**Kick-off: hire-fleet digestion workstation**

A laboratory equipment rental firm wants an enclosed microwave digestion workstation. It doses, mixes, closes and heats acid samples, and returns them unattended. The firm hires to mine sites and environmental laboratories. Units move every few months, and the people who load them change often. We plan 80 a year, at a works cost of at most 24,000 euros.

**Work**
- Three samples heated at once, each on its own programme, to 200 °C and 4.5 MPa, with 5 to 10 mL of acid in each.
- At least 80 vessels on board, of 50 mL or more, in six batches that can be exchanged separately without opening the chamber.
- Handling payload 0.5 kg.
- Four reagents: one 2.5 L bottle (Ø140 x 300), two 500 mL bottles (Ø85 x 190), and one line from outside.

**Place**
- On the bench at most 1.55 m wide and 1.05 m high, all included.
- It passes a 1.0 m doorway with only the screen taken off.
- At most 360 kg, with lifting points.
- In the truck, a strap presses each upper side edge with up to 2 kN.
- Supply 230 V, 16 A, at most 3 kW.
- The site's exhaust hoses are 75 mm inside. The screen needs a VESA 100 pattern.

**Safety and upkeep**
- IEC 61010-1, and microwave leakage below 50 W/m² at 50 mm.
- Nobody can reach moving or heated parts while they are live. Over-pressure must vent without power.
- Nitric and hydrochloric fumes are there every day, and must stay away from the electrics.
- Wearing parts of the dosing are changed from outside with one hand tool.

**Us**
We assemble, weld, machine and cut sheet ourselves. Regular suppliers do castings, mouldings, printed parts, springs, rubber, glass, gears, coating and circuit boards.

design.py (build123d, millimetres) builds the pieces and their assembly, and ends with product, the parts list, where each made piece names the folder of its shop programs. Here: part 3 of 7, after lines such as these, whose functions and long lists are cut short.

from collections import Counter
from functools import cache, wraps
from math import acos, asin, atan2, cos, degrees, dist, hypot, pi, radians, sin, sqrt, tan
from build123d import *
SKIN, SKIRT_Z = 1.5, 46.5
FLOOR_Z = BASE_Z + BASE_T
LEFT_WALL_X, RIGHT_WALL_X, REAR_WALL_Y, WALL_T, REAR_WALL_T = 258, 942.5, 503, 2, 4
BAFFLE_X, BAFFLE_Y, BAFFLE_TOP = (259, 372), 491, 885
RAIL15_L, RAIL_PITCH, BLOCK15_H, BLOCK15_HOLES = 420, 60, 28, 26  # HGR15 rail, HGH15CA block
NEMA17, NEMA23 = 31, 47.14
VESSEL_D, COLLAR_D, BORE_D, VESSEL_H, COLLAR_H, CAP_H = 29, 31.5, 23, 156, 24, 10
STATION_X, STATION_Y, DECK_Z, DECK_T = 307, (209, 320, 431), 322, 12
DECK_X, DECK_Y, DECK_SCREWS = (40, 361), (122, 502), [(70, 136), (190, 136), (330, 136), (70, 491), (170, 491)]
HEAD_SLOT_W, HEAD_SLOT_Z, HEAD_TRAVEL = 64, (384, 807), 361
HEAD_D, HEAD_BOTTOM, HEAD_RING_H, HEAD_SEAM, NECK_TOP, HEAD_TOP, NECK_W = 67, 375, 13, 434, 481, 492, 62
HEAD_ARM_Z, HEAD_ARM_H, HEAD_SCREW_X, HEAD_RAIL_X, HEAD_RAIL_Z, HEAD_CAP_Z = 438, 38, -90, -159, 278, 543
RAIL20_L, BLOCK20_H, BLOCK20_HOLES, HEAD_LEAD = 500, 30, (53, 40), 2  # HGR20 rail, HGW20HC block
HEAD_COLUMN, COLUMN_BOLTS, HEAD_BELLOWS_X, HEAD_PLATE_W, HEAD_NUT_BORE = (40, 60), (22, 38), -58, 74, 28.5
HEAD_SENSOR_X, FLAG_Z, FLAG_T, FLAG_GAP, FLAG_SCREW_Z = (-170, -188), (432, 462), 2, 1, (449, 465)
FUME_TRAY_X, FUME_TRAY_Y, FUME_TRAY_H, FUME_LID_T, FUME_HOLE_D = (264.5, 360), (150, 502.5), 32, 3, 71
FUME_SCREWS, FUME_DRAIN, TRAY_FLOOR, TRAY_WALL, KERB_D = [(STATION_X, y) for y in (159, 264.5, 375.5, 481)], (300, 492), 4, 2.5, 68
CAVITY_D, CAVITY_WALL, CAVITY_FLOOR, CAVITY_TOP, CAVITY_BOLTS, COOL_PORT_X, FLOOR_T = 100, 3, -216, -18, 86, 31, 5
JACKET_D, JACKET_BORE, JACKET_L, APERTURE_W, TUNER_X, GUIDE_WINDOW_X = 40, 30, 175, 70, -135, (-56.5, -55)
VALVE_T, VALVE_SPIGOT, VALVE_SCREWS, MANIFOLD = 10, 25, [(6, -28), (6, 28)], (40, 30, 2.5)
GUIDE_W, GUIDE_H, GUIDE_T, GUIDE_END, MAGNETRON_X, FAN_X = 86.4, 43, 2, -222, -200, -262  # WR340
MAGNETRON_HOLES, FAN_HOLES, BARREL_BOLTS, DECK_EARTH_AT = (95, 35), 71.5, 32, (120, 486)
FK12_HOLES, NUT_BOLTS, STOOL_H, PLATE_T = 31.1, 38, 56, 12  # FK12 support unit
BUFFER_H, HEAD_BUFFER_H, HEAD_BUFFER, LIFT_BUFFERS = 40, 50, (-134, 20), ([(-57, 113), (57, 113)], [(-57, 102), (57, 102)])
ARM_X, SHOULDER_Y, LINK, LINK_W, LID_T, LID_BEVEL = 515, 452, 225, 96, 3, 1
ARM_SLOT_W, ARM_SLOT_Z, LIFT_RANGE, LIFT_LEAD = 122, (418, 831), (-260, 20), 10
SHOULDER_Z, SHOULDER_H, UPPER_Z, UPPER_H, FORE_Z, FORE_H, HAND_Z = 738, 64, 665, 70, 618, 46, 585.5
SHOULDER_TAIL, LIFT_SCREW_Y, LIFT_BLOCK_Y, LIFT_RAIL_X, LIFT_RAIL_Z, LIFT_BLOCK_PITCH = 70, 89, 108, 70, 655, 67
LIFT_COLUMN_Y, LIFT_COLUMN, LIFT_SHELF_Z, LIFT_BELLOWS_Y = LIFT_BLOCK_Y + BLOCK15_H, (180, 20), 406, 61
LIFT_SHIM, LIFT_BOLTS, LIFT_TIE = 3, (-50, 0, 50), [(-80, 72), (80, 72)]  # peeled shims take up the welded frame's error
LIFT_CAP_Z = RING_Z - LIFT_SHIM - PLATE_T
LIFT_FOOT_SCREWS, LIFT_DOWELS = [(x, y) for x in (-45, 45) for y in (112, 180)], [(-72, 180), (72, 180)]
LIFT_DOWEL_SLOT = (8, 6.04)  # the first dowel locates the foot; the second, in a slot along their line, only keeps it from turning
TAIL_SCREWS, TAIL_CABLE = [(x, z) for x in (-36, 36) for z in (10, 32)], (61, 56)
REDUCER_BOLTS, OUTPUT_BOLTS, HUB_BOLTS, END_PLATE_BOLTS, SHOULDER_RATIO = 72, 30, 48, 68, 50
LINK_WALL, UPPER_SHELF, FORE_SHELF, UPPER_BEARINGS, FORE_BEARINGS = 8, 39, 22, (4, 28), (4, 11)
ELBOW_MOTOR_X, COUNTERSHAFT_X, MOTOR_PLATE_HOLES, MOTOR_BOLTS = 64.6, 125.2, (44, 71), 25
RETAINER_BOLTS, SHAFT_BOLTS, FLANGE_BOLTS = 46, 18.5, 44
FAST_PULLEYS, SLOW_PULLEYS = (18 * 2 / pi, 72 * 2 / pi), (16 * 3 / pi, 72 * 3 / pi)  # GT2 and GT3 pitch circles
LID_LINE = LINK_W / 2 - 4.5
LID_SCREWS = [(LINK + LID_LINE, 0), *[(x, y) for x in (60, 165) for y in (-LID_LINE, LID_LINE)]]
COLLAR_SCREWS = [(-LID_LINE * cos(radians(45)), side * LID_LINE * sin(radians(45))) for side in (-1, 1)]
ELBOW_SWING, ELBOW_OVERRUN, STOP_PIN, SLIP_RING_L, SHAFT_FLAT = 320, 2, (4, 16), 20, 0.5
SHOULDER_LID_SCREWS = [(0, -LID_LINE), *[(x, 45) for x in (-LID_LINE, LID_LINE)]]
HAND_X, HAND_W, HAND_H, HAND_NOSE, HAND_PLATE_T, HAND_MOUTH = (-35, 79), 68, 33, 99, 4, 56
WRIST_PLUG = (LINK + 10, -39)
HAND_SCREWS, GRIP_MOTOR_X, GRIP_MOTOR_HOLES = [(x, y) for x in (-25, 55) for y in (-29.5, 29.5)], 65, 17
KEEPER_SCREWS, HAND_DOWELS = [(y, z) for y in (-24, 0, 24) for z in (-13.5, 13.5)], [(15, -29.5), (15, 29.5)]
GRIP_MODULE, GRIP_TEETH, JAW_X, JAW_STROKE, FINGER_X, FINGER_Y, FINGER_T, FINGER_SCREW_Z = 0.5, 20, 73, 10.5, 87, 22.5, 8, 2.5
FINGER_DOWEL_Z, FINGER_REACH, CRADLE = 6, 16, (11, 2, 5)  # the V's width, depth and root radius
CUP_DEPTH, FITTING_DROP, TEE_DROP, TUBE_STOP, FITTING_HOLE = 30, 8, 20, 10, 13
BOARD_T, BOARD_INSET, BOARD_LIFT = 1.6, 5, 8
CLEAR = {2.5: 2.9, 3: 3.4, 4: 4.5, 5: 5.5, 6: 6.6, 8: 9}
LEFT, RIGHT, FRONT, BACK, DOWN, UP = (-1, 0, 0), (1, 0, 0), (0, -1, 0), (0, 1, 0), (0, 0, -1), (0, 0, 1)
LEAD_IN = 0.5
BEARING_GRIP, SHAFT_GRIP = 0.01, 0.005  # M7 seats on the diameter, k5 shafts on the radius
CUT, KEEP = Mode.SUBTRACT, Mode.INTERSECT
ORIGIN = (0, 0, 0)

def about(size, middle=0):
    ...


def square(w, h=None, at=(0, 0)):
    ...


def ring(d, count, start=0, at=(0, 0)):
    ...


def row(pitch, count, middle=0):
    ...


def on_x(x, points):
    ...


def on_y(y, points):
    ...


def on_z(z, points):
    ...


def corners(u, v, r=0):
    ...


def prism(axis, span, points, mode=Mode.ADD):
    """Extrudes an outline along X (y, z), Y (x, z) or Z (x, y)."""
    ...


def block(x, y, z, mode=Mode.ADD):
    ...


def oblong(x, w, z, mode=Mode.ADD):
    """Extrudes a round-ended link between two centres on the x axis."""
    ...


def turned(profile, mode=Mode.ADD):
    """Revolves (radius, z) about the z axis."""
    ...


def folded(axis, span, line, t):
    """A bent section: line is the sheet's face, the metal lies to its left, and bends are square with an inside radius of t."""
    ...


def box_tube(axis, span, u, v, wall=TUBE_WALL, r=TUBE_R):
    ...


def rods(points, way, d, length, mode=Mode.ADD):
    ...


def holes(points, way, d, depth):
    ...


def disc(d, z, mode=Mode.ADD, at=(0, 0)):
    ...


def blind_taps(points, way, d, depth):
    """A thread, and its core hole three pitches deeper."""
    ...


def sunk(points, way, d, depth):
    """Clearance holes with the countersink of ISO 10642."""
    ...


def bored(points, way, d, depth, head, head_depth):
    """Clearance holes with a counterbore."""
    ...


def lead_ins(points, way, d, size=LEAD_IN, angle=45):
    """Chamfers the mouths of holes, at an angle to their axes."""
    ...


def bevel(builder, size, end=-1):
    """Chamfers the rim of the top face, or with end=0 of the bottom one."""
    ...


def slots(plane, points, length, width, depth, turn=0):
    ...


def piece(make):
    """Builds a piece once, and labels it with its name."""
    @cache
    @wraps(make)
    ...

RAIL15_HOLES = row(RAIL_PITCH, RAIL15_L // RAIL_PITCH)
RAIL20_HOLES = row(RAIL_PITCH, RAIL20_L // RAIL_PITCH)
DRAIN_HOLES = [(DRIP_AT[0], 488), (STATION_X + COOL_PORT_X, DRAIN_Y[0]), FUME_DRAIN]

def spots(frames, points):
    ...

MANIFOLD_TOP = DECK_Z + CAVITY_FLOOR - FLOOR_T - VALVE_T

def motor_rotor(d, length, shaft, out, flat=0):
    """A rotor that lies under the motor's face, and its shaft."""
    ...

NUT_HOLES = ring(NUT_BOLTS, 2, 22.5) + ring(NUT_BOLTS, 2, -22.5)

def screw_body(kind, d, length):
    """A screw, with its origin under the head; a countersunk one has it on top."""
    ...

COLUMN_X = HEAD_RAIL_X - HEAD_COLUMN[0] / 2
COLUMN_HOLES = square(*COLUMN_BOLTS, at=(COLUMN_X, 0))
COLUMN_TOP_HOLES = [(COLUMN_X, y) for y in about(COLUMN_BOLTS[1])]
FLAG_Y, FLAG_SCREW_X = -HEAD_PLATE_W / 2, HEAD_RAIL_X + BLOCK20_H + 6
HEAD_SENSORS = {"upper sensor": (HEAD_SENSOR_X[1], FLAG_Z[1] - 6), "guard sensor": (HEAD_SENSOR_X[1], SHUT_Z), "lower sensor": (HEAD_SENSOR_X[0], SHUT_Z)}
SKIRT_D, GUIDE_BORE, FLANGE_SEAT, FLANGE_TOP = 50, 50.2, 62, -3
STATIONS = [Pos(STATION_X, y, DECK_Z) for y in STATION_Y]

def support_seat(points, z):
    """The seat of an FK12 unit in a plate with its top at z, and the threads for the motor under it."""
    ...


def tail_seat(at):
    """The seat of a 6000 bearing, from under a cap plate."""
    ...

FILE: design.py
@piece
def make_cavity_deck():
    each = lambda points: spots(STATIONS, on_z(0, points))
    with BuildPart() as deck:
        prism("Z", (DECK_Z - DECK_T, DECK_Z), corners(DECK_X, DECK_Y, 3))
        holes(each([(0, 0)]), DOWN, FLANGE_SEAT, DECK_T)
        holes(on_z(DECK_Z, [FUME_DRAIN]), DOWN, FITTING_HOLE, DECK_T)
        holes(each([HEAD_BUFFER]) + on_z(DECK_Z, [DECK_EARTH_AT, *FUME_SCREWS]), DOWN, 4, DECK_T)
        sunk(each(square(CAVITY_BOLTS)), DOWN, 5, DECK_T)
        holes(each(COLUMN_HOLES), DOWN, CLEAR[8], DECK_T)
        support_seat([(STATION_X + HEAD_SCREW_X, y) for y in STATION_Y], DECK_Z)
        holes(on_z(DECK_Z, DECK_SCREWS), DOWN, CLEAR[4], DECK_T)
    return deck.part


@piece
def make_motor_stool():
    with BuildPart() as stool:
        prism("Z", (0, STOOL_H), corners(about(58), about(58), 3))
        disc(38.2, (0, STOOL_H), CUT)
        holes(on_z(0, square(NEMA23)), UP, CLEAR[5], STOOL_H)
        holes([(0, -29, 21)], BACK, 22, 18)
    return stool.part


@piece
def make_head_column():
    """Its ends are milled square to the rail's face."""
    face, side = HEAD_COLUMN[0] / 2, HEAD_COLUMN[1] / 2
    sensors = [(x - COLUMN_X, z) for x, z in HEAD_SENSORS.values()]
    with BuildPart() as column:
        block(about(HEAD_COLUMN[0]), about(HEAD_COLUMN[1]), (0, HEAD_CAP_Z))
        blind_taps(on_z(0, square(*COLUMN_BOLTS)), UP, 8, 20)
        blind_taps([(0, y, HEAD_CAP_Z) for _, y in COLUMN_TOP_HOLES], DOWN, 6, 15)
        blind_taps([(face, 0, HEAD_RAIL_Z + z) for z in RAIL20_HOLES], LEFT, 5, 13)
        holes(on_y(-side, sensors), BACK, 8, 15)
        holes(on_y(side, sensors), FRONT, 9, 2 * side - 15)
    return column.part


@piece
def make_head_flag():
    """The steel target of the head's three switches; its slots set their trip points."""
    tip, (heel, toe), top = HEAD_SENSOR_X[1] - 8, about(14, FLAG_SCREW_X), FLAG_SCREW_Z[1] + 8
    with BuildPart() as flag:
        prism("Y", (FLAG_Y - FLAG_T, FLAG_Y), [(tip, FLAG_Z[0], 2), (toe, FLAG_Z[0], 2), (toe, top, 2), (heel, top, 2), (heel, FLAG_Z[1], 2), (tip, FLAG_Z[1], 2)])
        slots(Plane.XZ.offset(-FLAG_Y), [(FLAG_SCREW_X, z) for z in FLAG_SCREW_Z], CLEAR[3] + 4, CLEAR[3], FLAG_T, 90)
    return flag.part


@piece
def make_head_cap_plate():
    with BuildPart() as plate:
        prism("Z", (0, PLATE_T), corners((COLUMN_X - 20, HEAD_BELLOWS_X + 5), about(70), 3))
        tail_seat((HEAD_SCREW_X, 0))
        holes(on_z(0, COLUMN_TOP_HOLES), UP, CLEAR[6], PLATE_T)
        holes(on_z(0, [HEAD_BUFFER]), UP, 4, PLATE_T)
    return plate.part


COVER_SCREWS = [(-40, -13), (-40, 2)]

# A vessel hangs by its collar in the choke, which floats on a spring. The head closes by force, 500 N on the load cell: it pushes both down by CHOKE_LIFT,
# until the vessel stands on the pedestal. SEAT_STROKE is left for PTFE that has taken a set. In a run the drive lets the head up as the vessel grows, by 4 at most,
# and the choke follows the collar. So jacket, choke and head ring back the whole wall but for a slit of 0.5 cold and 1.1 hot, and the pedestal carries the bottom.
# The relief screw draws twelve disc springs to STACK_H, and rests on the barrel's roof. Above their preload the plunger lifts, without power:
# the cap vents just over the working pressure of 4.5 MPa, and the plunger meets the roof RELIEF_LIFT further. The cap's plug is then still the throttle, 9.5 mm2.
# The gas leaves by 191 mm2 in the head ring and by the open crown of the choke into the fume tray: at most 0.2 MPa stands under the diaphragm, and none under the head.
CAVITY_RIM, HEAD_LOWEST, SEAT_STROKE, CHOKE_LIFT, CHOKE_STROKE, RELIEF_LIFT = 34, HEAD_BOTTOM - HEAD_TRAVEL, 3, 4.5, 7.5, 3
PEDESTAL_H = CAVITY_RIM - VESSEL_H - CAVITY_FLOOR
RING_LEDGE = CAVITY_RIM - HEAD_LOWEST - SEAT_STROKE  # this and the next heights are above the head's lower face
DIAPHRAGM_Z, DIAPHRAGM_D = RING_LEDGE + CAP_H, 50
PAD_Z, CELL_Z, CELL_D, CELL_H, CELL_SEAT = DIAPHRAGM_Z + 0.8, DIAPHRAGM_Z + 5.8, 32, 8, 6
STACK_Z, STACK_H, STACK_BORE, ROOF_T = CELL_Z + CELL_H + 3.7, 24, 45.6, 8.5
STACK_GUIDE_D, STACK_GUIDE_H = 40.6, 6  # the barrel guides the discs that stand over the plunger's stem
BARREL_TOP, HEAD_BORE, VENT_RING, VENT_D, VENTS = STACK_Z + STACK_H + ROOF_T, COLLAR_D + 1, 40.5, 4.5, 12
RING_THREAD, RING_THREAD_L, THREAD_RELIEF, RING_ROOT_D, BARREL_RELIEF_D = (56, 1.5), 9, 3, 53.6, 56.5  # M56 x 1.5, behind the diaphragm's rim
RING_THREAD_Z, BARREL_THREAD_Z = (HEAD_RING_H + THREAD_RELIEF, HEAD_RING_H + RING_THREAD_L + 2), (HEAD_RING_H, HEAD_RING_H + RING_THREAD_L)


@piece
def make_head_carriage():
    back, half = HEAD_RAIL_X + BLOCK20_H, HEAD_PLATE_W / 2
    with BuildPart() as carriage:
        side = [(back + 12, half), (back + 12, 16, 5.5), (back + 20, 16, 8), (-100, 20, 8), (-20, 20)]
        prism("Z", (0, HEAD_ARM_H), [(back, half), *side, *[(x, -y, *r) for x, y, *r in side[::-1]], (back, -half)])
        disc(57, (0, HEAD_ARM_H))
        fillet([edge for edge in carriage.edges().filter_by(Axis.Z) if abs(hypot(edge.center().X, edge.center().Y) - 28.5) < 0.01 and edge.center().X < 0], 10)
        block((back, back + 12), about(HEAD_PLATE_W), about(54, HEAD_ARM_H / 2))
        disc(HEAD_NUT_BORE, (0, HEAD_ARM_H), CUT, (HEAD_SCREW_X, 0))  # the nut finds its place on the screw, and is tightened with the head down
        block((-29, 29), about(66), (0, HEAD_BOTTOM + BARREL_TOP - HEAD_ARM_Z), CUT)
        disc(14.5, (0, HEAD_ARM_H), CUT)  # the relief screw rises in it
        prism("Z", (HEAD_ARM_H - 6, HEAD_ARM_H), [(2.3, 2.3), (-26, 30.6), (-30.6, 26), (-2.3, -2.3)], CUT)
        holes(on_x(back, square(*BLOCK20_HOLES, at=(0, HEAD_ARM_H / 2))), RIGHT, CLEAR[6], 12)
        blind_taps([(HEAD_SCREW_X + x, y, HEAD_ARM_H) for x, y in NUT_HOLES], DOWN, 5, 12)
        blind_taps(on_z(HEAD_ARM_H, COVER_SCREWS), DOWN, 3, 7)
        blind_taps([(FLAG_SCREW_X, FLAG_Y, z - HEAD_ARM_Z) for z in FLAG_SCREW_Z], BACK, 3, 7)
        holes(on_z(0, ring(BARREL_BOLTS, 4)), UP, CLEAR[4], HEAD_ARM_H)  # tightened with the head down over a vessel
    return carriage.part


@piece
def make_head_cover():
    neck, dome, arm_top, wall = NECK_TOP - HEAD_SEAM, HEAD_TOP - HEAD_SEAM, HEAD_ARM_Z + HEAD_ARM_H - HEAD_SEAM, 2.5
    end = LEFT_WALL_X - STATION_X + 0.6
    with BuildPart() as cover:
        turned([(0, 0.4), (HEAD_D / 2, 0.4), (HEAD_D / 2, dome, 3), (0, dome)])
        prism("X", (end, 0), [(-NECK_W / 2, 0.4), (NECK_W / 2, 0.4), (NECK_W / 2, neck, 2), (-NECK_W / 2, neck, 2)])
        disc(HEAD_D - 2 * wall, (0, dome - 3), CUT)
        block((end, 0), about(NECK_W - 2 * wall), (0, neck - wall), CUT)
        rods(on_z(arm_top, COVER_SCREWS), UP, 9, neck - arm_top - 1)
        holes(on_z(neck, COVER_SCREWS), DOWN, CLEAR[3], neck - arm_top)
    return cover.part


@piece
def make_head_barrel():
    low, seam, r, thread = HEAD_RING_H, HEAD_SEAM - HEAD_BOTTOM, HEAD_D / 2, RING_THREAD[0] / 2
    ledge, roof, seat, bore = DIAPHRAGM_Z + 1.2, BARREL_TOP - ROOF_T, DIAPHRAGM_D / 2 + 0.05, STACK_BORE / 2
    relief, guide, step = (BARREL_THREAD_Z[1], BARREL_THREAD_Z[1] + THREAD_RELIEF), STACK_GUIDE_D / 2, roof - STACK_GUIDE_H
    with BuildPart() as barrel:
        turned([(thread + LEAD_IN, low), (r - 0.4, low), (r, low + 0.4), (r, seam - 0.4), (r - 0.4, seam), (28, seam), (28, BARREL_TOP), (CLEAR[8] / 2, BARREL_TOP), (CLEAR[8] / 2, roof),
                (guide, roof), (guide, step + LEAD_IN), (guide + LEAD_IN, step), (bore, step),
                (bore, ledge), (seat, ledge), (seat, relief[1] + LEAD_IN), (seat + LEAD_IN, relief[1]), (thread, relief[1]), (thread, low + LEAD_IN)])
        disc(BARREL_RELIEF_D, relief, CUT)
        holes(on_z(BARREL_TOP, ring(BARREL_BOLTS, 4)), DOWN, 4, ROOF_T)
    return barrel.part


@piece
def make_head_ring():
    """It screws into the barrel, by a pin spanner in its vents, and clamps the diaphragm's rim."""
    r, spigot, bore, thread = HEAD_D / 2, DIAPHRAGM_D / 2, HEAD_BORE / 2, RING_THREAD[0] / 2
    root, (start, end) = RING_ROOT_D / 2, RING_THREAD_Z
    with BuildPart() as collar:
        turned([(bore + LEAD_IN, 0), (r - 1, 0), (r, 1), (r, HEAD_RING_H - 0.4), (r - 0.4, HEAD_RING_H), (root, HEAD_RING_H), (root, start), (thread, start), (thread, end - 1), (thread - 1, end),
                (spigot, end), (spigot, DIAPHRAGM_Z), (STACK_BORE / 2, DIAPHRAGM_Z), (STACK_BORE / 2, RING_LEDGE), (bore, RING_LEDGE), (bore, LEAD_IN)])
        holes(on_z(0, ring(VENT_RING, VENTS)), UP, VENT_D, RING_LEDGE)  # they lead the gas from the cap down into the choke's crown
    return collar.part


@piece
def make_diaphragm():
    rim, bore = DIAPHRAGM_D / 2 - 0.1, STACK_BORE / 2
    with BuildPart() as diaphragm:
        turned([(0, 0), (16.8, 0), (16.8, 4, 2.2), (21.8, 4, 2.2), (21.8, 0), (rim, 0), (rim, 1.5), (bore - 0.2, 1.5), (bore - 0.2, 4.8, 3), (16, 4.8, 3), (16, 0.8), (0, 0.8)])
    return diaphragm.part


@piece
def make_thrust_pad():
    """It brings the cap's whole face to the load cell's button."""
    with BuildPart() as pad:
        turned([(0, 0), (15, 0), (15.5, 0.5), (15.5, 4), (4.25, 4), (4.25, 3), (0, 3)])
    return pad.part


@piece
def make_plunger():
    r, seat, deep = STACK_BORE / 2 - 0.04, CELL_D / 2 + 0.05, CELL_SEAT
    top = deep + STACK_Z - CELL_Z - CELL_H
    nose = top + STACK_H - RELIEF_LIFT
    with BuildPart() as plunger:
        turned([(seat + LEAD_IN, 0), (r - 0.5, 0), (r, 0.5), (r, top), (10, top), (10, nose - 0.5), (9.5, nose), (4, nose), (4, deep), (seat, deep), (seat, LEAD_IN)])
    return plunger.part


@piece
def make_disc_springs():
    """DIN 2093 B40, stacked in series, with the outer edges at both ends."""
    count, t, inner, outer = 12, 1.5, 10.2, 20
    step = STACK_H / count
    outside = [p for k in range(0, count, 2) for p in ((outer, k * step), (outer, k * step + t), (inner + 0.3, (k + 1) * step), (outer, (k + 2) * step - t))]
    inside = [p for k in range(count, 0, -2) for p in ((outer - 0.3, k * step), (inner, (k - 1) * step + t), (inner, (k - 1) * step - t))]
    with BuildPart() as stack:
        turned([*outside, (outer, STACK_H), *inside, (outer - 0.3, 0)])
    return stack.part


@piece
def make_relief_screw():
    with BuildPart() as screw:
        add(screw_body("ISO4762", 8, 35))
        disc(4, (-35, 8), CUT)
    return screw.part


@piece
def make_load_cell():
    with BuildPart() as cell:
        disc(CELL_D, (0, CELL_H))
        disc(8, (-2, 0))
    return cell.part


# The choke's heights, at rest under the fume lid
CHOKE_SEAT = CAVITY_RIM - COLLAR_H + CHOKE_LIFT
CHOKE_NECK_D, CHOKE_NECK_TOP, CHOKE_BOTTOM, JACKET_TOP = 36, HEAD_LOWEST + SEAT_STROKE + CHOKE_LIFT - 0.5, -37.5, -29.5
CROWN_D, CROWN_BORE, CROWN_Z, CROWN_FLOOR, CROWN_GAPS, CROWN_GAP_W = 76, 70, (15, FUME_TRAY_H), 18, 6, 12
SKIRT_GROOVE, SKIRT_SEAL_Z = (45.8, 3), -7.5  # the groove has the depth for a ring that slides


@piece
def make_choke():
    """Its bore is far below cut-off. Its spring keeps the cone under the vessel's collar shut, and its crown sheds gas and condensate outward, over the tray's kerb."""
    skirt, crown, neck, seat, collar, bore = SKIRT_D / 2, CROWN_D / 2, CHOKE_NECK_D / 2, JACKET_D / 2 + 0.1, HEAD_BORE / 2, JACKET_BORE / 2
    (s0, s1), groove, cone = about(SKIRT_GROOVE[1], SKIRT_SEAL_Z), SKIRT_GROOVE[0] / 2, CHOKE_SEAT - COLLAR_D / 2
    with BuildPart() as choke:
        turned([(seat + 1, CHOKE_BOTTOM), (skirt - 0.5, CHOKE_BOTTOM), (skirt, CHOKE_BOTTOM + 0.5), (skirt, s0), (groove, s0), (groove, s1), (skirt, s1), (skirt, CROWN_Z[0]),
                (crown, CROWN_Z[0]), (crown, CROWN_Z[1]), (CROWN_BORE / 2, CROWN_Z[1]), (CROWN_BORE / 2, CROWN_FLOOR), (neck, CROWN_FLOOR), (neck, CHOKE_NECK_TOP),
                (collar + 0.3, CHOKE_NECK_TOP), (collar, CHOKE_NECK_TOP - 0.3), (collar, cone + collar), (bore, cone + bore), (bore, JACKET_TOP), (seat, JACKET_TOP), (seat, CHOKE_BOTTOM + 1)])
        with Locations((0, 0, CROWN_FLOOR)), PolarLocations(CROWN_BORE / 2, CROWN_GAPS, 180 / CROWN_GAPS):
            Box(CROWN_GAP_W, CROWN_GAP_W, CROWN_Z[1] - CROWN_FLOOR, align=(Align.CENTER, Align.CENTER, Align.MIN), mode=CUT)
    return choke.part


STATION_AXES = [(STATION_X, y) for y in STATION_Y]


@piece
def make_fume_tray():
    """It lies round the three chokes. The fume blower draws on its rear end, and its kerbs keep the condensate for the drain."""
    (x0, x1), (_, y1), kerb = FUME_TRAY_X, FUME_TRAY_Y, CROWN_Z[0] - CHOKE_STROKE
    with BuildPart() as tray:
        prism("Z", (0, FUME_TRAY_H), corners(FUME_TRAY_X, FUME_TRAY_Y, 3))
        prism("Z", (TRAY_FLOOR, FUME_TRAY_H), corners((x0 + TRAY_WALL, x1 - TRAY_WALL), (FUME_SCREWS[0][1] + 5, y1 - TRAY_WALL), 5.5), CUT)
        rods(on_z(0, FUME_SCREWS[1:]), UP, 11, FUME_TRAY_H)
        rods(on_z(0, STATION_AXES), UP, KERB_D, kerb)
        holes(on_z(0, STATION_AXES), UP, FLANGE_SEAT, kerb)
        holes(on_z(0, FUME_SCREWS), UP, CLEAR[4], FUME_TRAY_H)
        holes(on_z(0, [FUME_DRAIN]), UP, 6, TRAY_FLOOR)
    return tray.part


@piece
def make_fume_lid():
    """The chokes rest against it, and the heads pass through it."""
    with BuildPart() as lid:
        prism("Z", (0, FUME_LID_T), corners(FUME_TRAY_X, (FUME_TRAY_Y[0], BAFFLE_Y + SKIN), 3))
        holes(on_z(0, STATION_AXES), UP, FUME_HOLE_D, FUME_LID_T)
        sunk(on_z(FUME_LID_T, FUME_SCREWS), DOWN, 4, FUME_LID_T)
    return lid.part


AIR_ROWS = (12, 7, PEDESTAL_H + 30)


@piece
def make_cavity_tube():
    h = CAVITY_TOP - CAVITY_FLOOR
    with BuildPart() as tube:
        disc(CAVITY_D, (0, h))
        disc(CAVITY_D - 2 * CAVITY_WALL, (0, h), CUT)
        prism("X", (-CAVITY_D / 2, 0), corners(about(APERTURE_W), (-10, GUIDE_H), 5.5), CUT)
        for way in (RIGHT, FRONT, BACK):
            holes([tuple(Vector(way) * 45 + Vector(0, 0, z)) for z in row(*AIR_ROWS)], way, 5.5, 6)  # cooling air for the jacket, which draws the vessel's heat
    return tube.part


@piece
def make_cavity_flange():
    """Its spigot is the pilot in the deck, and its bore guides the choke, whose conductive O-ring slides in it."""
    plate, top = -CAVITY_TOP - DECK_T, FLANGE_TOP - CAVITY_TOP
    with BuildPart() as flange:
        prism("Z", (0, plate), corners(about(104), about(104), 5))
        disc(FLANGE_SEAT - 0.05, (plate, top))
        bevel(flange, LEAD_IN)
        disc(GUIDE_BORE, (0, top), CUT)
        lead_ins([(0, 0, top)], DOWN, GUIDE_BORE, 0.8, 30)
        holes(on_z(0, square(CAVITY_BOLTS)), UP, 5, plate)
    return flange.part


AIR_OUTLETS = [(COOL_PORT_X + x, y) for x, count in ((-7, 3), (3, 4), (11.5, 1)) for y in row(10, count)]  # small enough to hold the microwaves in


@piece
def make_cavity_floor():
    with BuildPart() as floor:
        disc(CAVITY_D + 6, (-FLOOR_T, 0))
        prism("Z", (-FLOOR_T, 0), corners((GUIDE_END - 6, 0), about(GUIDE_W + 12), 3))
        disc(12, (-FLOOR_T, 0), CUT)
        holes(on_z(0, AIR_OUTLETS), DOWN, 6.5, FLOOR_T)
        holes(on_z(0, VALVE_SCREWS), DOWN, 4, FLOOR_T)
        holes([(TUNER_X, 0, 0)], DOWN, 6, FLOOR_T)
    return floor.part


@piece
def make_waveguide_wall():
    end, side, back = -sqrt((CAVITY_D / 2) ** 2 - (GUIDE_W / 2) ** 2), GUIDE_W / 2 + GUIDE_T, GUIDE_END - GUIDE_T
    with BuildPart() as wall:
        folded("Z", (0, GUIDE_H), [(end, side), (back, side), (back, -side), (end, -side)], GUIDE_T)
    return wall.part


@piece
def make_guide_window():
    """It shuts the magnetron off from the cavity."""
    with BuildPart() as pane:
        block(GUIDE_WINDOW_X, about(GUIDE_W - 0.2), (0, GUIDE_H - 0.1))
    return pane.part


FAN_Z = 46


@piece
def make_waveguide_lid():
    with BuildPart() as lid:
        folded("Y", about(GUIDE_W + 8), [(FAN_X, 92), (FAN_X, 0), (-26, 0)], GUIDE_T)
        disc(CAVITY_D + 0.2, (0, GUIDE_T), CUT)
        disc(20, (0, GUIDE_T), CUT, (MAGNETRON_X, 0))
        holes(on_z(0, square(*MAGNETRON_HOLES, at=(MAGNETRON_X, 0))), UP, 4, GUIDE_T)
        holes([(FAN_X, 0, FAN_Z + 2)], RIGHT, 72, GUIDE_T)
        holes(on_x(FAN_X, square(FAN_HOLES, at=(0, FAN_Z + 2))), RIGHT, CLEAR[4], GUIDE_T)
    return lid.part


@piece
def make_magnetron():
    with BuildPart() as tube:
        block(about(108), about(50), (0, 3))
        block(about(76), about(92), (0, 56))
        for z in row(7, 6, 28):
            block(about(76), about(88), about(5.5, z), CUT)
        disc(40, (0, 56))
        block(about(66), about(70), (56, 96))
        rods([(-33, y, 76) for y in about(14)], LEFT, 11, 12)
        turned([(0, -30), (5, -30), (7, -27), (7, -14), (8.5, -14), (8.5, 0), (0, 0)])
        holes(on_z(0, square(*MAGNETRON_HOLES)), UP, CLEAR[4], 3)
    return tube.part


@piece
def make_magnetron_fan():
    with BuildPart() as fan:
        prism("Z", (0, 25), corners(about(80), about(80), 4))
        disc(76, (0, 25), CUT)
        disc(32, (0, 25))
        with Locations((0, 0, 12)), PolarLocations(26.5, 7):
            Box(24, 20, 1.5, rotation=(50, 0, 0))
        holes(on_z(0, square(FAN_HOLES)), UP, CLEAR[4], 25)
    return fan.part


@piece
def make_infrared_sensor():
    with BuildPart() as sensor:
        turned([(0, -24), (7, -24), (7, 0), (6, 0), (6, FLOOR_T), (0, FLOOR_T)])
    return sensor.part


VALVE_COIL = (-24, 28, -11)  # where its lead leaves


@piece
def make_air_valve():
    """Drawn open."""
    with BuildPart() as valve:
        prism("Z", (-VALVE_T, 0), corners(about(45, COOL_PORT_X), about(68), 4))
        for x, y in VALVE_SCREWS:
            block((0, COOL_PORT_X), about(12, y), (-VALVE_T, 0))
        block((VALVE_COIL[0], 0), about(22, VALVE_COIL[1]), about(22, VALVE_COIL[2]))
        disc(VALVE_SPIGOT - 0.1, (-VALVE_T - MANIFOLD[2], -VALVE_T), at=(COOL_PORT_X, 0))
        disc(40, (-6, 0), CUT, (COOL_PORT_X, 0))
        disc(VALVE_SPIGOT - 3, (-VALVE_T - MANIFOLD[2], 0), CUT, (COOL_PORT_X, 0))
        holes(on_z(0, VALVE_SCREWS), DOWN, CLEAR[4], VALVE_T)
    return valve.part


MANIFOLD_Y = (STATION_Y[0] - 30, REAR_WALL_Y - 0.5)


@piece
def make_cooling_manifold():
    (w, h, wall), x = MANIFOLD, STATION_X + COOL_PORT_X
    with BuildPart() as duct:
        box_tube("Y", MANIFOLD_Y, about(w, x), (MANIFOLD_TOP - h, MANIFOLD_TOP), wall, wall + 0.5)
        holes([(x, y, MANIFOLD_TOP) for y in STATION_Y], DOWN, VALVE_SPIGOT, wall)
        holes([(*DRAIN_HOLES[1], MANIFOLD_TOP - h)], UP, 6, wall)
    return duct.part


@piece
def make_manifold_plug():
    w, h, wall = MANIFOLD
    with BuildPart() as plug:
        prism("Y", (-3, 0), corners(about(w), about(h), wall + 0.5))
        prism("Y", (0, 10), corners(about(w - 2 * wall), about(h - 2 * wall), 1))
    return plug.part


# ======== Arm lift. Its origin is on the floor, under the shoulder's axis

COLUMN_MIDDLE = LIFT_COLUMN_Y + LIFT_COLUMN[1] / 2
LIFT_END_HOLES = [(x, COLUMN_MIDDLE) for x in LIFT_BOLTS]
LIFT_SHELF_HOLES = [(x, LIFT_SHELF_Z - PLATE_T / 2) for x in LIFT_BOLTS]
LIFT_BLOCKS = square(2 * LIFT_RAIL_X, LIFT_BLOCK_PITCH, (0, SHOULDER_H / 2))
LIFT_BLOCK_SCREWS = [p for at in LIFT_BLOCKS for p in square(BLOCK15_HOLES, at=at)]


@piece
def make_lift_column():
    low = FLOOR_Z + PLATE_T
    with BuildPart() as column:
        block(about(LIFT_COLUMN[0]), about(LIFT_COLUMN[1], COLUMN_MIDDLE), (low, LIFT_CAP_Z))
        blind_taps(on_z(low, LIFT_END_HOLES), UP, 6, 16)
        blind_taps(on_z(LIFT_CAP_Z, LIFT_END_HOLES), DOWN, 6, 16)
        blind_taps([(x, LIFT_COLUMN_Y, LIFT_RAIL_Z + z) for x in about(2 * LIFT_RAIL_X) for z in RAIL15_HOLES], BACK, 4, 12)
        holes(on_y(LIFT_COLUMN_Y, LIFT_SHELF_HOLES), BACK, CLEAR[6], LIFT_COLUMN[1])
    return column.part


@piece
def make_lift_foot():
    with BuildPart() as foot:
        prism("Z", (0, PLATE_T), corners(about(LIFT_COLUMN[0]), about(92, COLUMN_MIDDLE), 5))
        sunk(on_z(0, LIFT_END_HOLES), UP, 6, PLATE_T)
        holes(on_z(0, LIFT_FOOT_SCREWS), UP, CLEAR[6], PLATE_T)
        holes(on_z(0, LIFT_DOWELS[:1]), UP, 6.02, PLATE_T)
        slots(Plane.XY, LIFT_DOWELS[1:], *LIFT_DOWEL_SLOT, PLATE_T)
    return foot.part


@piece
def make_lift_shelf():
    with BuildPart() as shelf:
        prism("Z", (0, PLATE_T), corners(about(ARM_SLOT_W + 8), (LIFT_BELLOWS_Y - 5, LIFT_COLUMN_Y)))
        support_seat([(0, LIFT_SCREW_Y)], PLATE_T)
        holes(on_z(0, LIFT_BUFFERS[0]), UP, 4, PLATE_T)
        blind_taps([(x, LIFT_COLUMN_Y, PLATE_T / 2) for x in LIFT_BOLTS], FRONT, 6, 12)
    return shelf.part


@piece
def make_lift_cap_plate():
    with BuildPart() as plate:
        prism("Z", (0, PLATE_T), corners(about(LIFT_COLUMN[0]), (LIFT_BELLOWS_Y - 5, LIFT_COLUMN_Y + LIFT_COLUMN[1]), 3))
        tail_seat((0, LIFT_SCREW_Y))
        sunk(on_z(PLATE_T, LIFT_END_HOLES), DOWN, 6, PLATE_T)
        holes(on_z(0, LIFT_TIE), UP, CLEAR[4], PLATE_T)
        holes(on_z(0, LIFT_BUFFERS[1]), UP, 4, PLATE_T)
        holes(on_z(0, LIFT_BUFFERS[1]), UP, 16, LIFT_SHIM)
    return plate.part


@piece
def make_lift_carriage():
    wings, reach = (LIFT_BLOCK_Y - 12, LIFT_BLOCK_Y), LIFT_BLOCK_PITCH / 2 + 18
    with BuildPart() as carriage:
        prism("Y", wings, corners(about(2 * LIFT_RAIL_X + 40), about(2 * reach, SHOULDER_H / 2), 3))
        for z in ((-50, 0), (SHOULDER_H, SHOULDER_H + 50)):
            prism("Y", wings, corners(about(70), z, 9.5), CUT)
        block(about(LINK_W), (SHOULDER_TAIL, wings[0]), (0, SHOULDER_H))
        disc(28.1, (0, SHOULDER_H), CUT, (0, LIFT_SCREW_Y))
        blind_taps([(x, LIFT_SCREW_Y + y, 0) for x, y in NUT_HOLES], UP, 5, 12)
        holes(on_y(wings[0], LIFT_BLOCK_SCREWS), BACK, CLEAR[4], 12)
        holes(on_y(SHOULDER_TAIL, TAIL_SCREWS), BACK, CLEAR[6], LIFT_BLOCK_Y - SHOULDER_TAIL)
    return carriage.part


# ======== Shoulder. Its origin is the joint's axis, at the housing's lower face

STATOR_Z, ROTOR_BEARING_Z, END_PLATE_Z, DRIVE_Z, STATOR_LEAD = (27, 41), (20, 41), 43, 53, (0, -24)
HUB_PILOT, WAVE_BORE, OUTPUT_RING_Z = 20, 15, DRIVE_Z - 1.7
DRIVE_SCREWS = ring(END_PLATE_BOLTS, 3, 30)
END_PLATE_SCREWS = ring(END_PLATE_BOLTS, 3, 90)


def shoulder_outline(z):
    disc(LINK_W, z)
    block(about(LINK_W), (0, SHOULDER_TAIL), z)


@piece
def make_shoulder_housing():
    top = SHOULDER_H - LID_T
    with BuildPart() as housing:
        shoulder_outline((0, top))
        disc(80.05, (0, 18), CUT)
        disc(22, (18, ROTOR_BEARING_Z[0]), CUT)
        disc(26 - BEARING_GRIP, (ROTOR_BEARING_Z[0], 25), CUT)
        lead_ins([(0, 0, 25)], DOWN, 26 - BEARING_GRIP)
        disc(54, (25, STATOR_Z[0]), CUT)
        disc(60.04, (STATOR_Z[0], END_PLATE_Z), CUT)
        lead_ins([(0, 0, END_PLATE_Z)], DOWN, 60.04)
        lead_ins([ORIGIN], UP, 80.05)
        disc(80, (END_PLATE_Z, top), CUT)
        prism("Z", (END_PLATE_Z, top), corners(about(80), (0, SHOULDER_TAIL - 4), 6), CUT)
        block((30, LINK_W / 2), about(8.5, TAIL_CABLE[0]), (TAIL_CABLE[1] - 4, top), CUT)
        blind_taps(on_z(18, ring(REDUCER_BOLTS, 6)), UP, 3, 7)
        blind_taps(on_z(END_PLATE_Z, END_PLATE_SCREWS), DOWN, 3, 7)
        blind_taps(on_z(top, SHOULDER_LID_SCREWS), DOWN, 3, 7)
        blind_taps(on_y(SHOULDER_TAIL, TAIL_SCREWS), FRONT, 6, 14)
    return housing.part


@piece
def make_shoulder_lid():
    with BuildPart() as lid:
        shoulder_outline((0, LID_T))
        bevel(lid, LID_BEVEL)
        sunk(on_z(LID_T, SHOULDER_LID_SCREWS), DOWN, 3, LID_T)
    return lid.part

@piece
def make_reducer_case():
    with BuildPart() as case:
        turned([(31.1, 0), (40, 0), (40, 18), (23.2, 18), (23.2, 6.2), (31.1, 6.2), (31.1, 4.1), (32.1, 3), (31.1, 1.9)])
        bored(on_z(0, ring(REDUCER_BOLTS, 6)), UP, 3, 18, 6, 3.5)
    return case.part


@piece
def make_reducer_output():
    with BuildPart() as output:
        turned([(6, 0), (HUB_PILOT / 2, 0), (HUB_PILOT / 2, -2), (31, -2), (31, 2), (32, 3), (31, 4), (31, 6), (23, 6), (23, 17), (22, 17), (22, 6), (6, 6)])
        holes(on_z(-2, ring(OUTPUT_BOLTS, 6)), UP, 3, 8)
    return output.part


@piece
def make_rotor_shaft():
    low, high, seat, wave = ROTOR_BEARING_Z[0] + 5, ROTOR_BEARING_Z[1], 8.5 + SHAFT_GRIP, WAVE_BORE / 2 + SHAFT_GRIP
    with BuildPart() as shaft:
        turned([(6, 8), (7, 8), (wave, 8.5), (wave, 17), (8.2, 17), (seat, 17.5), (seat, low), (9.9, low), (9.9, 27), (16.5, 27), (16.5, 28), (14.98, 28),
                (14.98, 38.5), (14.5, 39), (9.9, 39), (9.9, high), (seat, high), (seat, 50.5), (8, 51), (6, 51)])
    return shaft.part


@piece
def make_motor_end_plate():
    seat = (26 - BEARING_GRIP) / 2
    with BuildPart() as plate:
        turned([(seat + 0.3, -2), (29.5, -2), (30, -1.5), (30, 0), (38.5, 0), (38.5, 4.5), (38, 5), (11, 5), (11, 3), (seat, 3), (seat, -1.7)])
        disc(5, (-2, 5), CUT, STATOR_LEAD)
        sunk(on_z(5, END_PLATE_SCREWS), DOWN, 3, 5)
        holes(on_z(0, DRIVE_SCREWS), UP, 2.5, 5)
    return plate.part


@piece
def make_shoulder_drive():
    with BuildPart() as drive:
        disc(76, (0, BOARD_T))
        disc(20, (0, BOARD_T), CUT)
        rods(on_z(0, DRIVE_SCREWS), DOWN, 5.5, DRIVE_Z - END_PLATE_Z - 5)
        holes(on_z(BOARD_T, DRIVE_SCREWS), DOWN, CLEAR[2.5], 7)
        for x in about(25):  # the heads for the rotor's ring and the output's
            block(about(4, x), about(4), (-1.3, 0))
        with Locations((0, 0, BOARD_T + 0.5)), PolarLocations(23, 6, 165, 210):
            Box(9, 7, 1)
    return drive.part


HUB_H, HUB_CABLE = SHOULDER_Z - 2 - UPPER_Z - 4, (48, 45)  # the cable leaves at this angle and height


@piece
def make_shoulder_hub():
    way, pilot = (cos(radians(HUB_CABLE[0])), sin(radians(HUB_CABLE[0])), 0), HUB_PILOT / 2 - 0.02
    with BuildPart() as hub:
        turned([(20, 0), (27.5, 0), (28, 0.5), (28, HUB_H - 0.5), (27.5, HUB_H), (pilot, HUB_H), (pilot, HUB_H + 1.2), (pilot - 0.3, HUB_H + 1.5),
                (5.53, HUB_H + 1.5), (5.53, HUB_H - 6), (20, HUB_H - 6)])
        holes(on_z(HUB_H, ring(OUTPUT_BOLTS, 6)), DOWN, CLEAR[3], 6)
        blind_taps(on_z(0, ring(HUB_BOLTS, 6, 30)), UP, 4, 10)
        holes([(17 * way[0], 17 * way[1], HUB_CABLE[1])], way, 16, 12)
    return hub.part


@piece
def make_wire_tube():
    """It turns with the upper link, and carries the output's encoder ring up to the drive."""
    with BuildPart() as tube:
        disc(11, (0, DRIVE_Z + 8))
        disc(10, (0, DRIVE_Z + 8), CUT)
    return tube.part


# ======== Links. The origin is the inner joint's axis, at the lower face, with x along the link

def link_tub(height, shelf, bearings):
    top, seat = height - LID_T, bearings[1] + 7
    oblong((0, LINK), LINK_W, (0, top))
    oblong((0, LINK), LINK_W - 2 * LINK_WALL, (shelf, top), CUT)
    disc(33, (0, bearings[0]), CUT, (LINK, 0))
    disc(37 - BEARING_GRIP, (bearings[0], seat), CUT, (LINK, 0))
    lead_ins([(LINK, 0, seat)], DOWN, 37 - BEARING_GRIP)
    disc(56, (seat, shelf), CUT, (LINK, 0))
    blind_taps(on_z(seat, ring(RETAINER_BOLTS, 3, at=(LINK, 0))), DOWN, 3, 7)
    blind_taps(on_z(top, LID_SCREWS + COLLAR_SCREWS), DOWN, 3, 7)


BELT_T, COUNTER_BEARINGS, COUNTER_SEAT, COUNTERSHAFT_D = 1.2, (14, UPPER_SHELF - 5), 15.02, 5.98  # 696 bearings, in retaining compound
FAST_BELT_Z, SLOW_BELT_Z, FAST_W, SLOW_W, HUB_SCREW_Z = UPPER_SHELF + 16, 4, 6, 9, -4
IDLER_D, IDLER_THROW, IDLER_SPAN = 16, 2.5, 24
IDLER_AT = (Pos(COUNTERSHAFT_X, 0, UPPER_SHELF) * Rot(0, 0, degrees(asin((SLOW_PULLEYS[1] - SLOW_PULLEYS[0]) / 2 / (LINK - COUNTERSHAFT_X))))
            * Pos(IDLER_SPAN, SLOW_PULLEYS[0] / 2 - 0.3 + BELT_T + IDLER_D / 2, 0) * Rot(0, 0, -90))  # backed off; half a turn takes up 0.6 of the elbow's belt


@piece
def make_upper_link():
    with BuildPart() as link:
        link_tub(UPPER_H, UPPER_SHELF, UPPER_BEARINGS)
        oblong((0, ELBOW_MOTOR_X), 62, (5, UPPER_SHELF), CUT)
        disc(56.1, (4, 5), CUT)
        prism("Z", (8, UPPER_SHELF), corners((155, 191), about(64), 10), CUT)
        disc(COUNTER_SEAT, (COUNTER_BEARINGS[0], UPPER_SHELF), CUT, (COUNTERSHAFT_X, 0))
        disc(11, (COUNTER_BEARINGS[0] - 2, UPPER_SHELF), CUT, (COUNTERSHAFT_X, 0))
        blind_taps(on_z(UPPER_SHELF, square(*MOTOR_PLATE_HOLES, at=(ELBOW_MOTOR_X, 0))) + spots([IDLER_AT], [(IDLER_THROW, 0, 0)]), DOWN, 3, 7)
        sunk(on_z(0, ring(HUB_BOLTS, 6, 30)), UP, 4, 4)
        with BuildSketch():  # the track of the elbow's stop pin
            SlotArc(CenterArc((LINK, 0), LID_LINE, 180 - ELBOW_SWING / 2 - ELBOW_OVERRUN, ELBOW_SWING + 2 * ELBOW_OVERRUN, mode=Mode.PRIVATE), STOP_PIN[0] + 1)
        extrude(amount=4, mode=CUT)
    return link.part


STOP_PIN_Z = FORE_H + 4 - STOP_PIN[1]


@piece
def make_forearm():
    with BuildPart() as link:
        link_tub(FORE_H, FORE_SHELF, FORE_BEARINGS)
        disc(56.1, (FORE_SHELF - 1, FORE_SHELF), CUT)
        oblong((65, 160), 62, (2.5, FORE_SHELF), CUT)
        oblong((0, 65), 15, (2.5, FORE_SHELF), CUT)
        blind_taps(on_z(FORE_SHELF, square(*MOTOR_PLATE_HOLES, at=(COUNTERSHAFT_X, 0))), DOWN, 3, 7)
        blind_taps(on_z(FORE_SHELF - 1, ring(FLANGE_BOLTS, 4, 45)), DOWN, 4, 10)
        holes([(-LID_LINE, 0, STOP_PIN_Z - 1)], UP, STOP_PIN[0] - 0.02, STOP_PIN[1])
        blind_taps(on_z(0, [WRIST_PLUG]), UP, 4, 8)  # for the pin against which the wrist is zeroed; a screw plugs it
    return link.part


HUB_HOLE, SHAFT_HOLE = 56.6, 29.2


def link_cover(builder, x, hole, screws):
    """A link's cover parts at the joint: the collar stays under the link above, and the lid slides out with the arm built."""
    oblong((0, LINK), LINK_W, (0, LID_T))
    block(x, about(LINK_W), (0, LID_T), KEEP)
    disc(hole, (0, LID_T), CUT)
    bevel(builder, LID_BEVEL)
    sunk(on_z(LID_T, screws), DOWN, 3, LID_T)


@piece
def make_upper_lid():
    with BuildPart() as lid:
        link_cover(lid, (0.2, 2 * LINK), HUB_HOLE, LID_SCREWS)
    return lid.part


@piece
def make_forearm_lid():
    with BuildPart() as lid:
        link_cover(lid, (0.2, 2 * LINK), SHAFT_HOLE, LID_SCREWS)
    return lid.part


@piece
def make_upper_collar():
    with BuildPart() as collar:
        link_cover(collar, (-LINK, 0), HUB_HOLE, COLLAR_SCREWS)
    return collar.part


@piece
def make_forearm_collar():
    with BuildPart() as collar:
        link_cover(collar, (-LINK, 0), SHAFT_HOLE, COLLAR_SCREWS)
        holes([(-LID_LINE, 0, 0)], UP, STOP_PIN[0] + 0.5, LID_T)
    return collar.part


PULLEY_DOWEL = ring(SHAFT_BOLTS, 1, 60)


def joint_shaft(flange, collar, top, bolt):
    """A hollow shaft for 6805 bearings: flange profile, top of the collar, top of the shaft, and the flange's holes."""
    turned([(6.5, 0), *flange, (14.25, flange[-1][1]), (14.25, collar), (12.5 + SHAFT_GRIP, collar), (12.5 + SHAFT_GRIP, top - 0.5), (12, top), (6, top), (6, 0.5)])
    blind_taps(on_z(top, ring(SHAFT_BOLTS, 3)), DOWN, 3, 7.5)
    holes(on_z(top, PULLEY_DOWEL), DOWN, 2.98, 7)
    holes(on_z(0, ring(FLANGE_BOLTS, 4, 45)), UP, bolt, flange[-1][1])


ELBOW_SHAFT_Z, WRIST_SHAFT_Z, PULLEY_RECESS = FORE_Z + FORE_SHELF - 1, HAND_Z + HAND_H / 2 + HAND_PLATE_T, 5


@piece
def make_elbow_shaft():
    foot = UPPER_Z - ELBOW_SHAFT_Z
    with BuildPart() as shaft:
        joint_shaft([(27.5, 0), (28, 0.5), (28, 8)], foot + UPPER_BEARINGS[0], foot + UPPER_BEARINGS[1] + 7 + PULLEY_RECESS, CLEAR[4])
    return shaft.part


@piece
def make_wrist_shaft():
    foot = FORE_Z - WRIST_SHAFT_Z
    with BuildPart() as shaft:
        joint_shaft([(30, 0), (30, 6), (33.5, 6), (34, 6.5), (34, 10.5)], foot + FORE_BEARINGS[0], foot + FORE_BEARINGS[1] + 7 + PULLEY_RECESS, 4)
        holes(on_z(0, ring(FLANGE_BOLTS, 2)), UP, 2.98, 7)
    return shaft.part


@piece
def make_bearing_spacer():
    with BuildPart() as spacer:
        h = UPPER_BEARINGS[1] - UPPER_BEARINGS[0] - 7
        turned([(16.5, 0), (18.15, 0), (18.45, 0.3), (18.45, h - 0.3), (18.15, h), (16.5, h)])
    return spacer.part


@piece
def make_bearing_retainer():
    with BuildPart() as retainer:
        disc(55, (0, 2))
        disc(33, (0, 2), CUT)
        holes(on_z(0, ring(RETAINER_BOLTS, 3)), UP, CLEAR[3], 2)
    return retainer.part


@piece
def make_motor_plate():
    with BuildPart() as plate:
        prism("Z", (0, 3), corners(about(58), about(79), 4))
        disc(14.2, (0, 3), CUT)
        sunk(on_z(3, ring(MOTOR_BOLTS, 3, 60)), DOWN, 3, 3)
        slots(Plane.XY, square(*MOTOR_PLATE_HOLES), 6, CLEAR[3], 3)
    return plate.part


@piece
def make_countershaft():
    gap, seat = COUNTER_BEARINGS[1] - COUNTER_BEARINGS[0], COUNTERSHAFT_D / 2
    with BuildPart() as shaft:
        turned([(0, 0), (2.7, 0), (seat, 0.3), (seat, 5), (4.2, 5), (4.2, gap), (seat, gap), (seat, 50.7), (2.7, 51), (0, 51)])
        block((seat - SHAFT_FLAT, seat), about(COUNTERSHAFT_D), (gap + 7, 51), CUT)
    return shaft.part


def pulley(pitch_d, z, width, flanges=2):
    """A flanged timing pulley, drawn at its tooth tips."""
    for level in (z - 0.9, z + width + 0.2)[:flanges]:
        disc(pitch_d + 3, (level, level + 0.7))
    disc(pitch_d - 0.6, (z - 0.9, z + width + 0.9))


@piece
def make_elbow_motor_pulley():
    """Its set screw lies in a hub under the teeth, and bears on the shaft's flat."""
    with BuildPart() as wheel:
        pulley(FAST_PULLEYS[0], 0, FAST_W)
        disc(14, about(7, HUB_SCREW_Z))
        disc(6.01, (-10, FAST_W + 1), CUT)
        holes([(0, 0, HUB_SCREW_Z)], RIGHT, 3, 7)
    return wheel.part


@cache
def keyed_pulley(pitch_d, width):
    """Its D-shaped bore sits on the shaft's flat."""
    with BuildPart() as wheel:
        pulley(pitch_d, 0, width)
        disc(6.02, (-1, width + 1), CUT)
        block((3.01 - SHAFT_FLAT, 3.1), about(4), (-0.9, width + 0.9))
    return wheel.part


@piece
def make_idler_hub():
    with BuildPart() as hub:
        turned([(0, 0), (6, 0), (6, 7), (6.5, 7), (6.5, 9), (6, 9), (6, 13.5), (0, 13.5)])
        bored([(IDLER_THROW, 0, 13.5)], DOWN, 3, 13.5, 6, 3.5)
    return hub.part


@piece
def make_idler_roller():
    with BuildPart() as roller:
        turned([(6.05, 3.5), (IDLER_D / 2, 3.5), (IDLER_D / 2, 13.5), (6.05, 13.5), (6.05, 9.05), (6.55, 9.05), (6.55, 6.95), (6.05, 6.95)])
    return roller.part


@piece
def make_joint_pulley():
    with BuildPart() as wheel:
        pulley(SLOW_PULLEYS[1], 8, SLOW_W, flanges=1)  # the belt slides on from above
        disc(28.5, (0, 8))
        disc(25.02, (0, PULLEY_RECESS), CUT)
        disc(12, (0, 18), CUT)
        disc(34, (9, 18), CUT)
        holes(on_z(0, ring(SHAFT_BOLTS, 3)), UP, CLEAR[3], 9)
        holes(on_z(0, PULLEY_DOWEL), UP, 3.02, 9)
    return wheel.part


@cache
def belt(pulleys, centres, width):
    """A closed belt from a small pulley at the origin to a large one along x."""
    with BuildPart() as loop:
        for more, mode in ((BELT_T, Mode.ADD), (0, CUT)):
            small, large = (d / 2 - 0.3 + more for d in pulleys)
            a = acos((small - large) / centres)
            with BuildSketch():
                with BuildLine():
                    first = ThreePointArc((small * cos(a), small * sin(a)), (-small, 0), (small * cos(a), -small * sin(a)))
                    second = ThreePointArc((centres + large * cos(a), -large * sin(a)), (centres + large, 0), (centres + large * cos(a), large * sin(a)))
                    Line(first @ 1, second @ 0)
                    Line(second @ 1, first @ 0)
                make_face()
            extrude(amount=width, dir=UP, mode=mode)
    return loop.part


# ======== Hand. Its origin is the wrist's axis at the height of the pinion, with x toward the fingers

PINION_R, GRIP_KEY = GRIP_MODULE * GRIP_TEETH / 2, (1.5, 2.6)
JAW_Z = (PINION_R - GRIP_MODULE, 10.5)


@piece
def make_hand_housing():
    with BuildPart() as housing:
        prism("Z", about(HAND_H), [(HAND_X[0], -HAND_W / 2, 5), (HAND_X[1], -HAND_W / 2), (HAND_X[1], HAND_W / 2), (HAND_X[0], HAND_W / 2, 5)])
        prism("Z", (3 - HAND_H / 2, HAND_H / 2), corners((HAND_X[0] + 5, GRIP_MOTOR_X), about(50), 5.5), CUT)
        for side in (-1, 1):
            block((JAW_X - 0.1, HAND_X[1]), about(HAND_W), (side * (JAW_Z[0] - 0.05), side * (JAW_Z[1] + 0.05)), CUT)
        block((JAW_X - 0.1, HAND_X[1]), about(25), about(2 * JAW_Z[1]), CUT)
        holes([(GRIP_MOTOR_X, 0, 0)], RIGHT, 11.5, 10)
        holes([(GRIP_MOTOR_X, y, 0) for y in about(GRIP_MOTOR_HOLES)], RIGHT, CLEAR[3], 10)
        blind_taps(on_x(HAND_X[1], KEEPER_SCREWS), LEFT, 2.5, 6)
        bored(on_z(-HAND_H / 2, HAND_SCREWS), UP, 3, HAND_H, 6.1, 7)
        holes(on_z(HAND_H / 2, HAND_DOWELS), DOWN, 2.98, 7)
    return housing.part


@piece
def make_hand_plate():
    with BuildPart() as plate:
        prism("Z", (0, HAND_PLATE_T), corners((HAND_X[0], HAND_NOSE), about(HAND_W), 5))
        bevel(plate, LID_BEVEL)
        disc(14, (0, HAND_PLATE_T), CUT)
        holes(on_z(0, ring(FLANGE_BOLTS, 4, 45)), UP, CLEAR[4], HAND_PLATE_T)
        holes(on_z(0, HAND_SCREWS), UP, 3, HAND_PLATE_T)
        holes(on_z(0, HAND_DOWELS + ring(FLANGE_BOLTS, 2)), UP, 3.02, HAND_PLATE_T)
    return plate.part


@piece
def make_jaw_keeper():
    nose, side = HAND_NOSE - HAND_X[1], HAND_W / 2
    with BuildPart() as keeper:
        prism("Z", about(HAND_H), [(0, -side), (nose, -side, 5), (nose, side, 5), (0, side)])
        block((3, nose), about(HAND_MOUTH), about(HAND_H), CUT)
        block((0, 3), about(HAND_MOUTH), about(16.6), CUT)
        block((0, 3), about(15), about(16.6))
        prism("X", (3, nose - 1), corners(about(14), about(20), 1))
        holes(on_x(0, KEEPER_SCREWS), RIGHT, CLEAR[2.5], 3)
    return keeper.part


def tooth_flank(r):
    """Half the angle of a pinion tooth at radius r."""
    involute = lambda a: tan(a) - a
    base = PINION_R * cos(radians(20))
    return pi / (2 * GRIP_TEETH) - 0.025 / PINION_R + involute(radians(20)) - involute(acos(min(1, base / r)))


@piece
def make_grip_pinion():
    radii = [PINION_R + GRIP_MODULE * f for f in (-1.25, -0.6, 0, 0.5, 1)]
    teeth = [(r, 2 * pi * k / GRIP_TEETH + side * tooth_flank(r)) for k in range(GRIP_TEETH) for side in (-1, 1) for r in radii[::-side]]
    with BuildPart() as pinion:
        prism("Z", (0, 8), [(r * cos(a), r * sin(a)) for r, a in teeth])
        disc(4.02, (0, 8), CUT)
        block((0, GRIP_KEY[1] + 0.1), about(GRIP_KEY[0]), (0, 8), CUT)
    return pinion.part


@piece
def make_grip_rotor():
    with BuildPart() as rotor:
        add(motor_rotor(10, 52, 4, 13.5))
        block((0, GRIP_KEY[1]), about(GRIP_KEY[0] - 0.02), (6, 13))
    return rotor.part


JAW_TEETH, JAW_TAIL = 14, -14


@piece
def make_jaw():
    lug, pitch, lean = about(FINGER_T, FINGER_Y), pi * GRIP_MODULE, tan(radians(20))
    half = lambda z: pitch / 4 + 0.025 + (PINION_R - z) * lean
    root = PINION_R + 1.25 * GRIP_MODULE
    gaps = [(pitch * (k - 3) + side * half(z), z) for k in range(JAW_TEETH) for side, z in ((-1, JAW_Z[0]), (-1, root), (1, root), (1, JAW_Z[0]))]
    with BuildPart() as jaw:
        prism("X", (JAW_X, HAND_X[1] - 0.1), [(JAW_TAIL, JAW_Z[0]), *gaps, (lug[1], JAW_Z[0]), (lug[1], JAW_Z[1]), (JAW_TAIL, JAW_Z[1])])
        block((JAW_X, FINGER_X), lug, (JAW_Z[0], 8))
        block((HAND_X[1] + 0.2, FINGER_X), lug, about(16))
        holes([(FINGER_X, FINGER_Y, z) for z in about(2 * FINGER_SCREW_Z)], LEFT, 2.5, FINGER_X - HAND_X[1] - 0.2)
        holes([(FINGER_X, FINGER_Y, z) for z in about(2 * FINGER_DOWEL_Z)], LEFT, 2.02, 6)
    return jaw.part
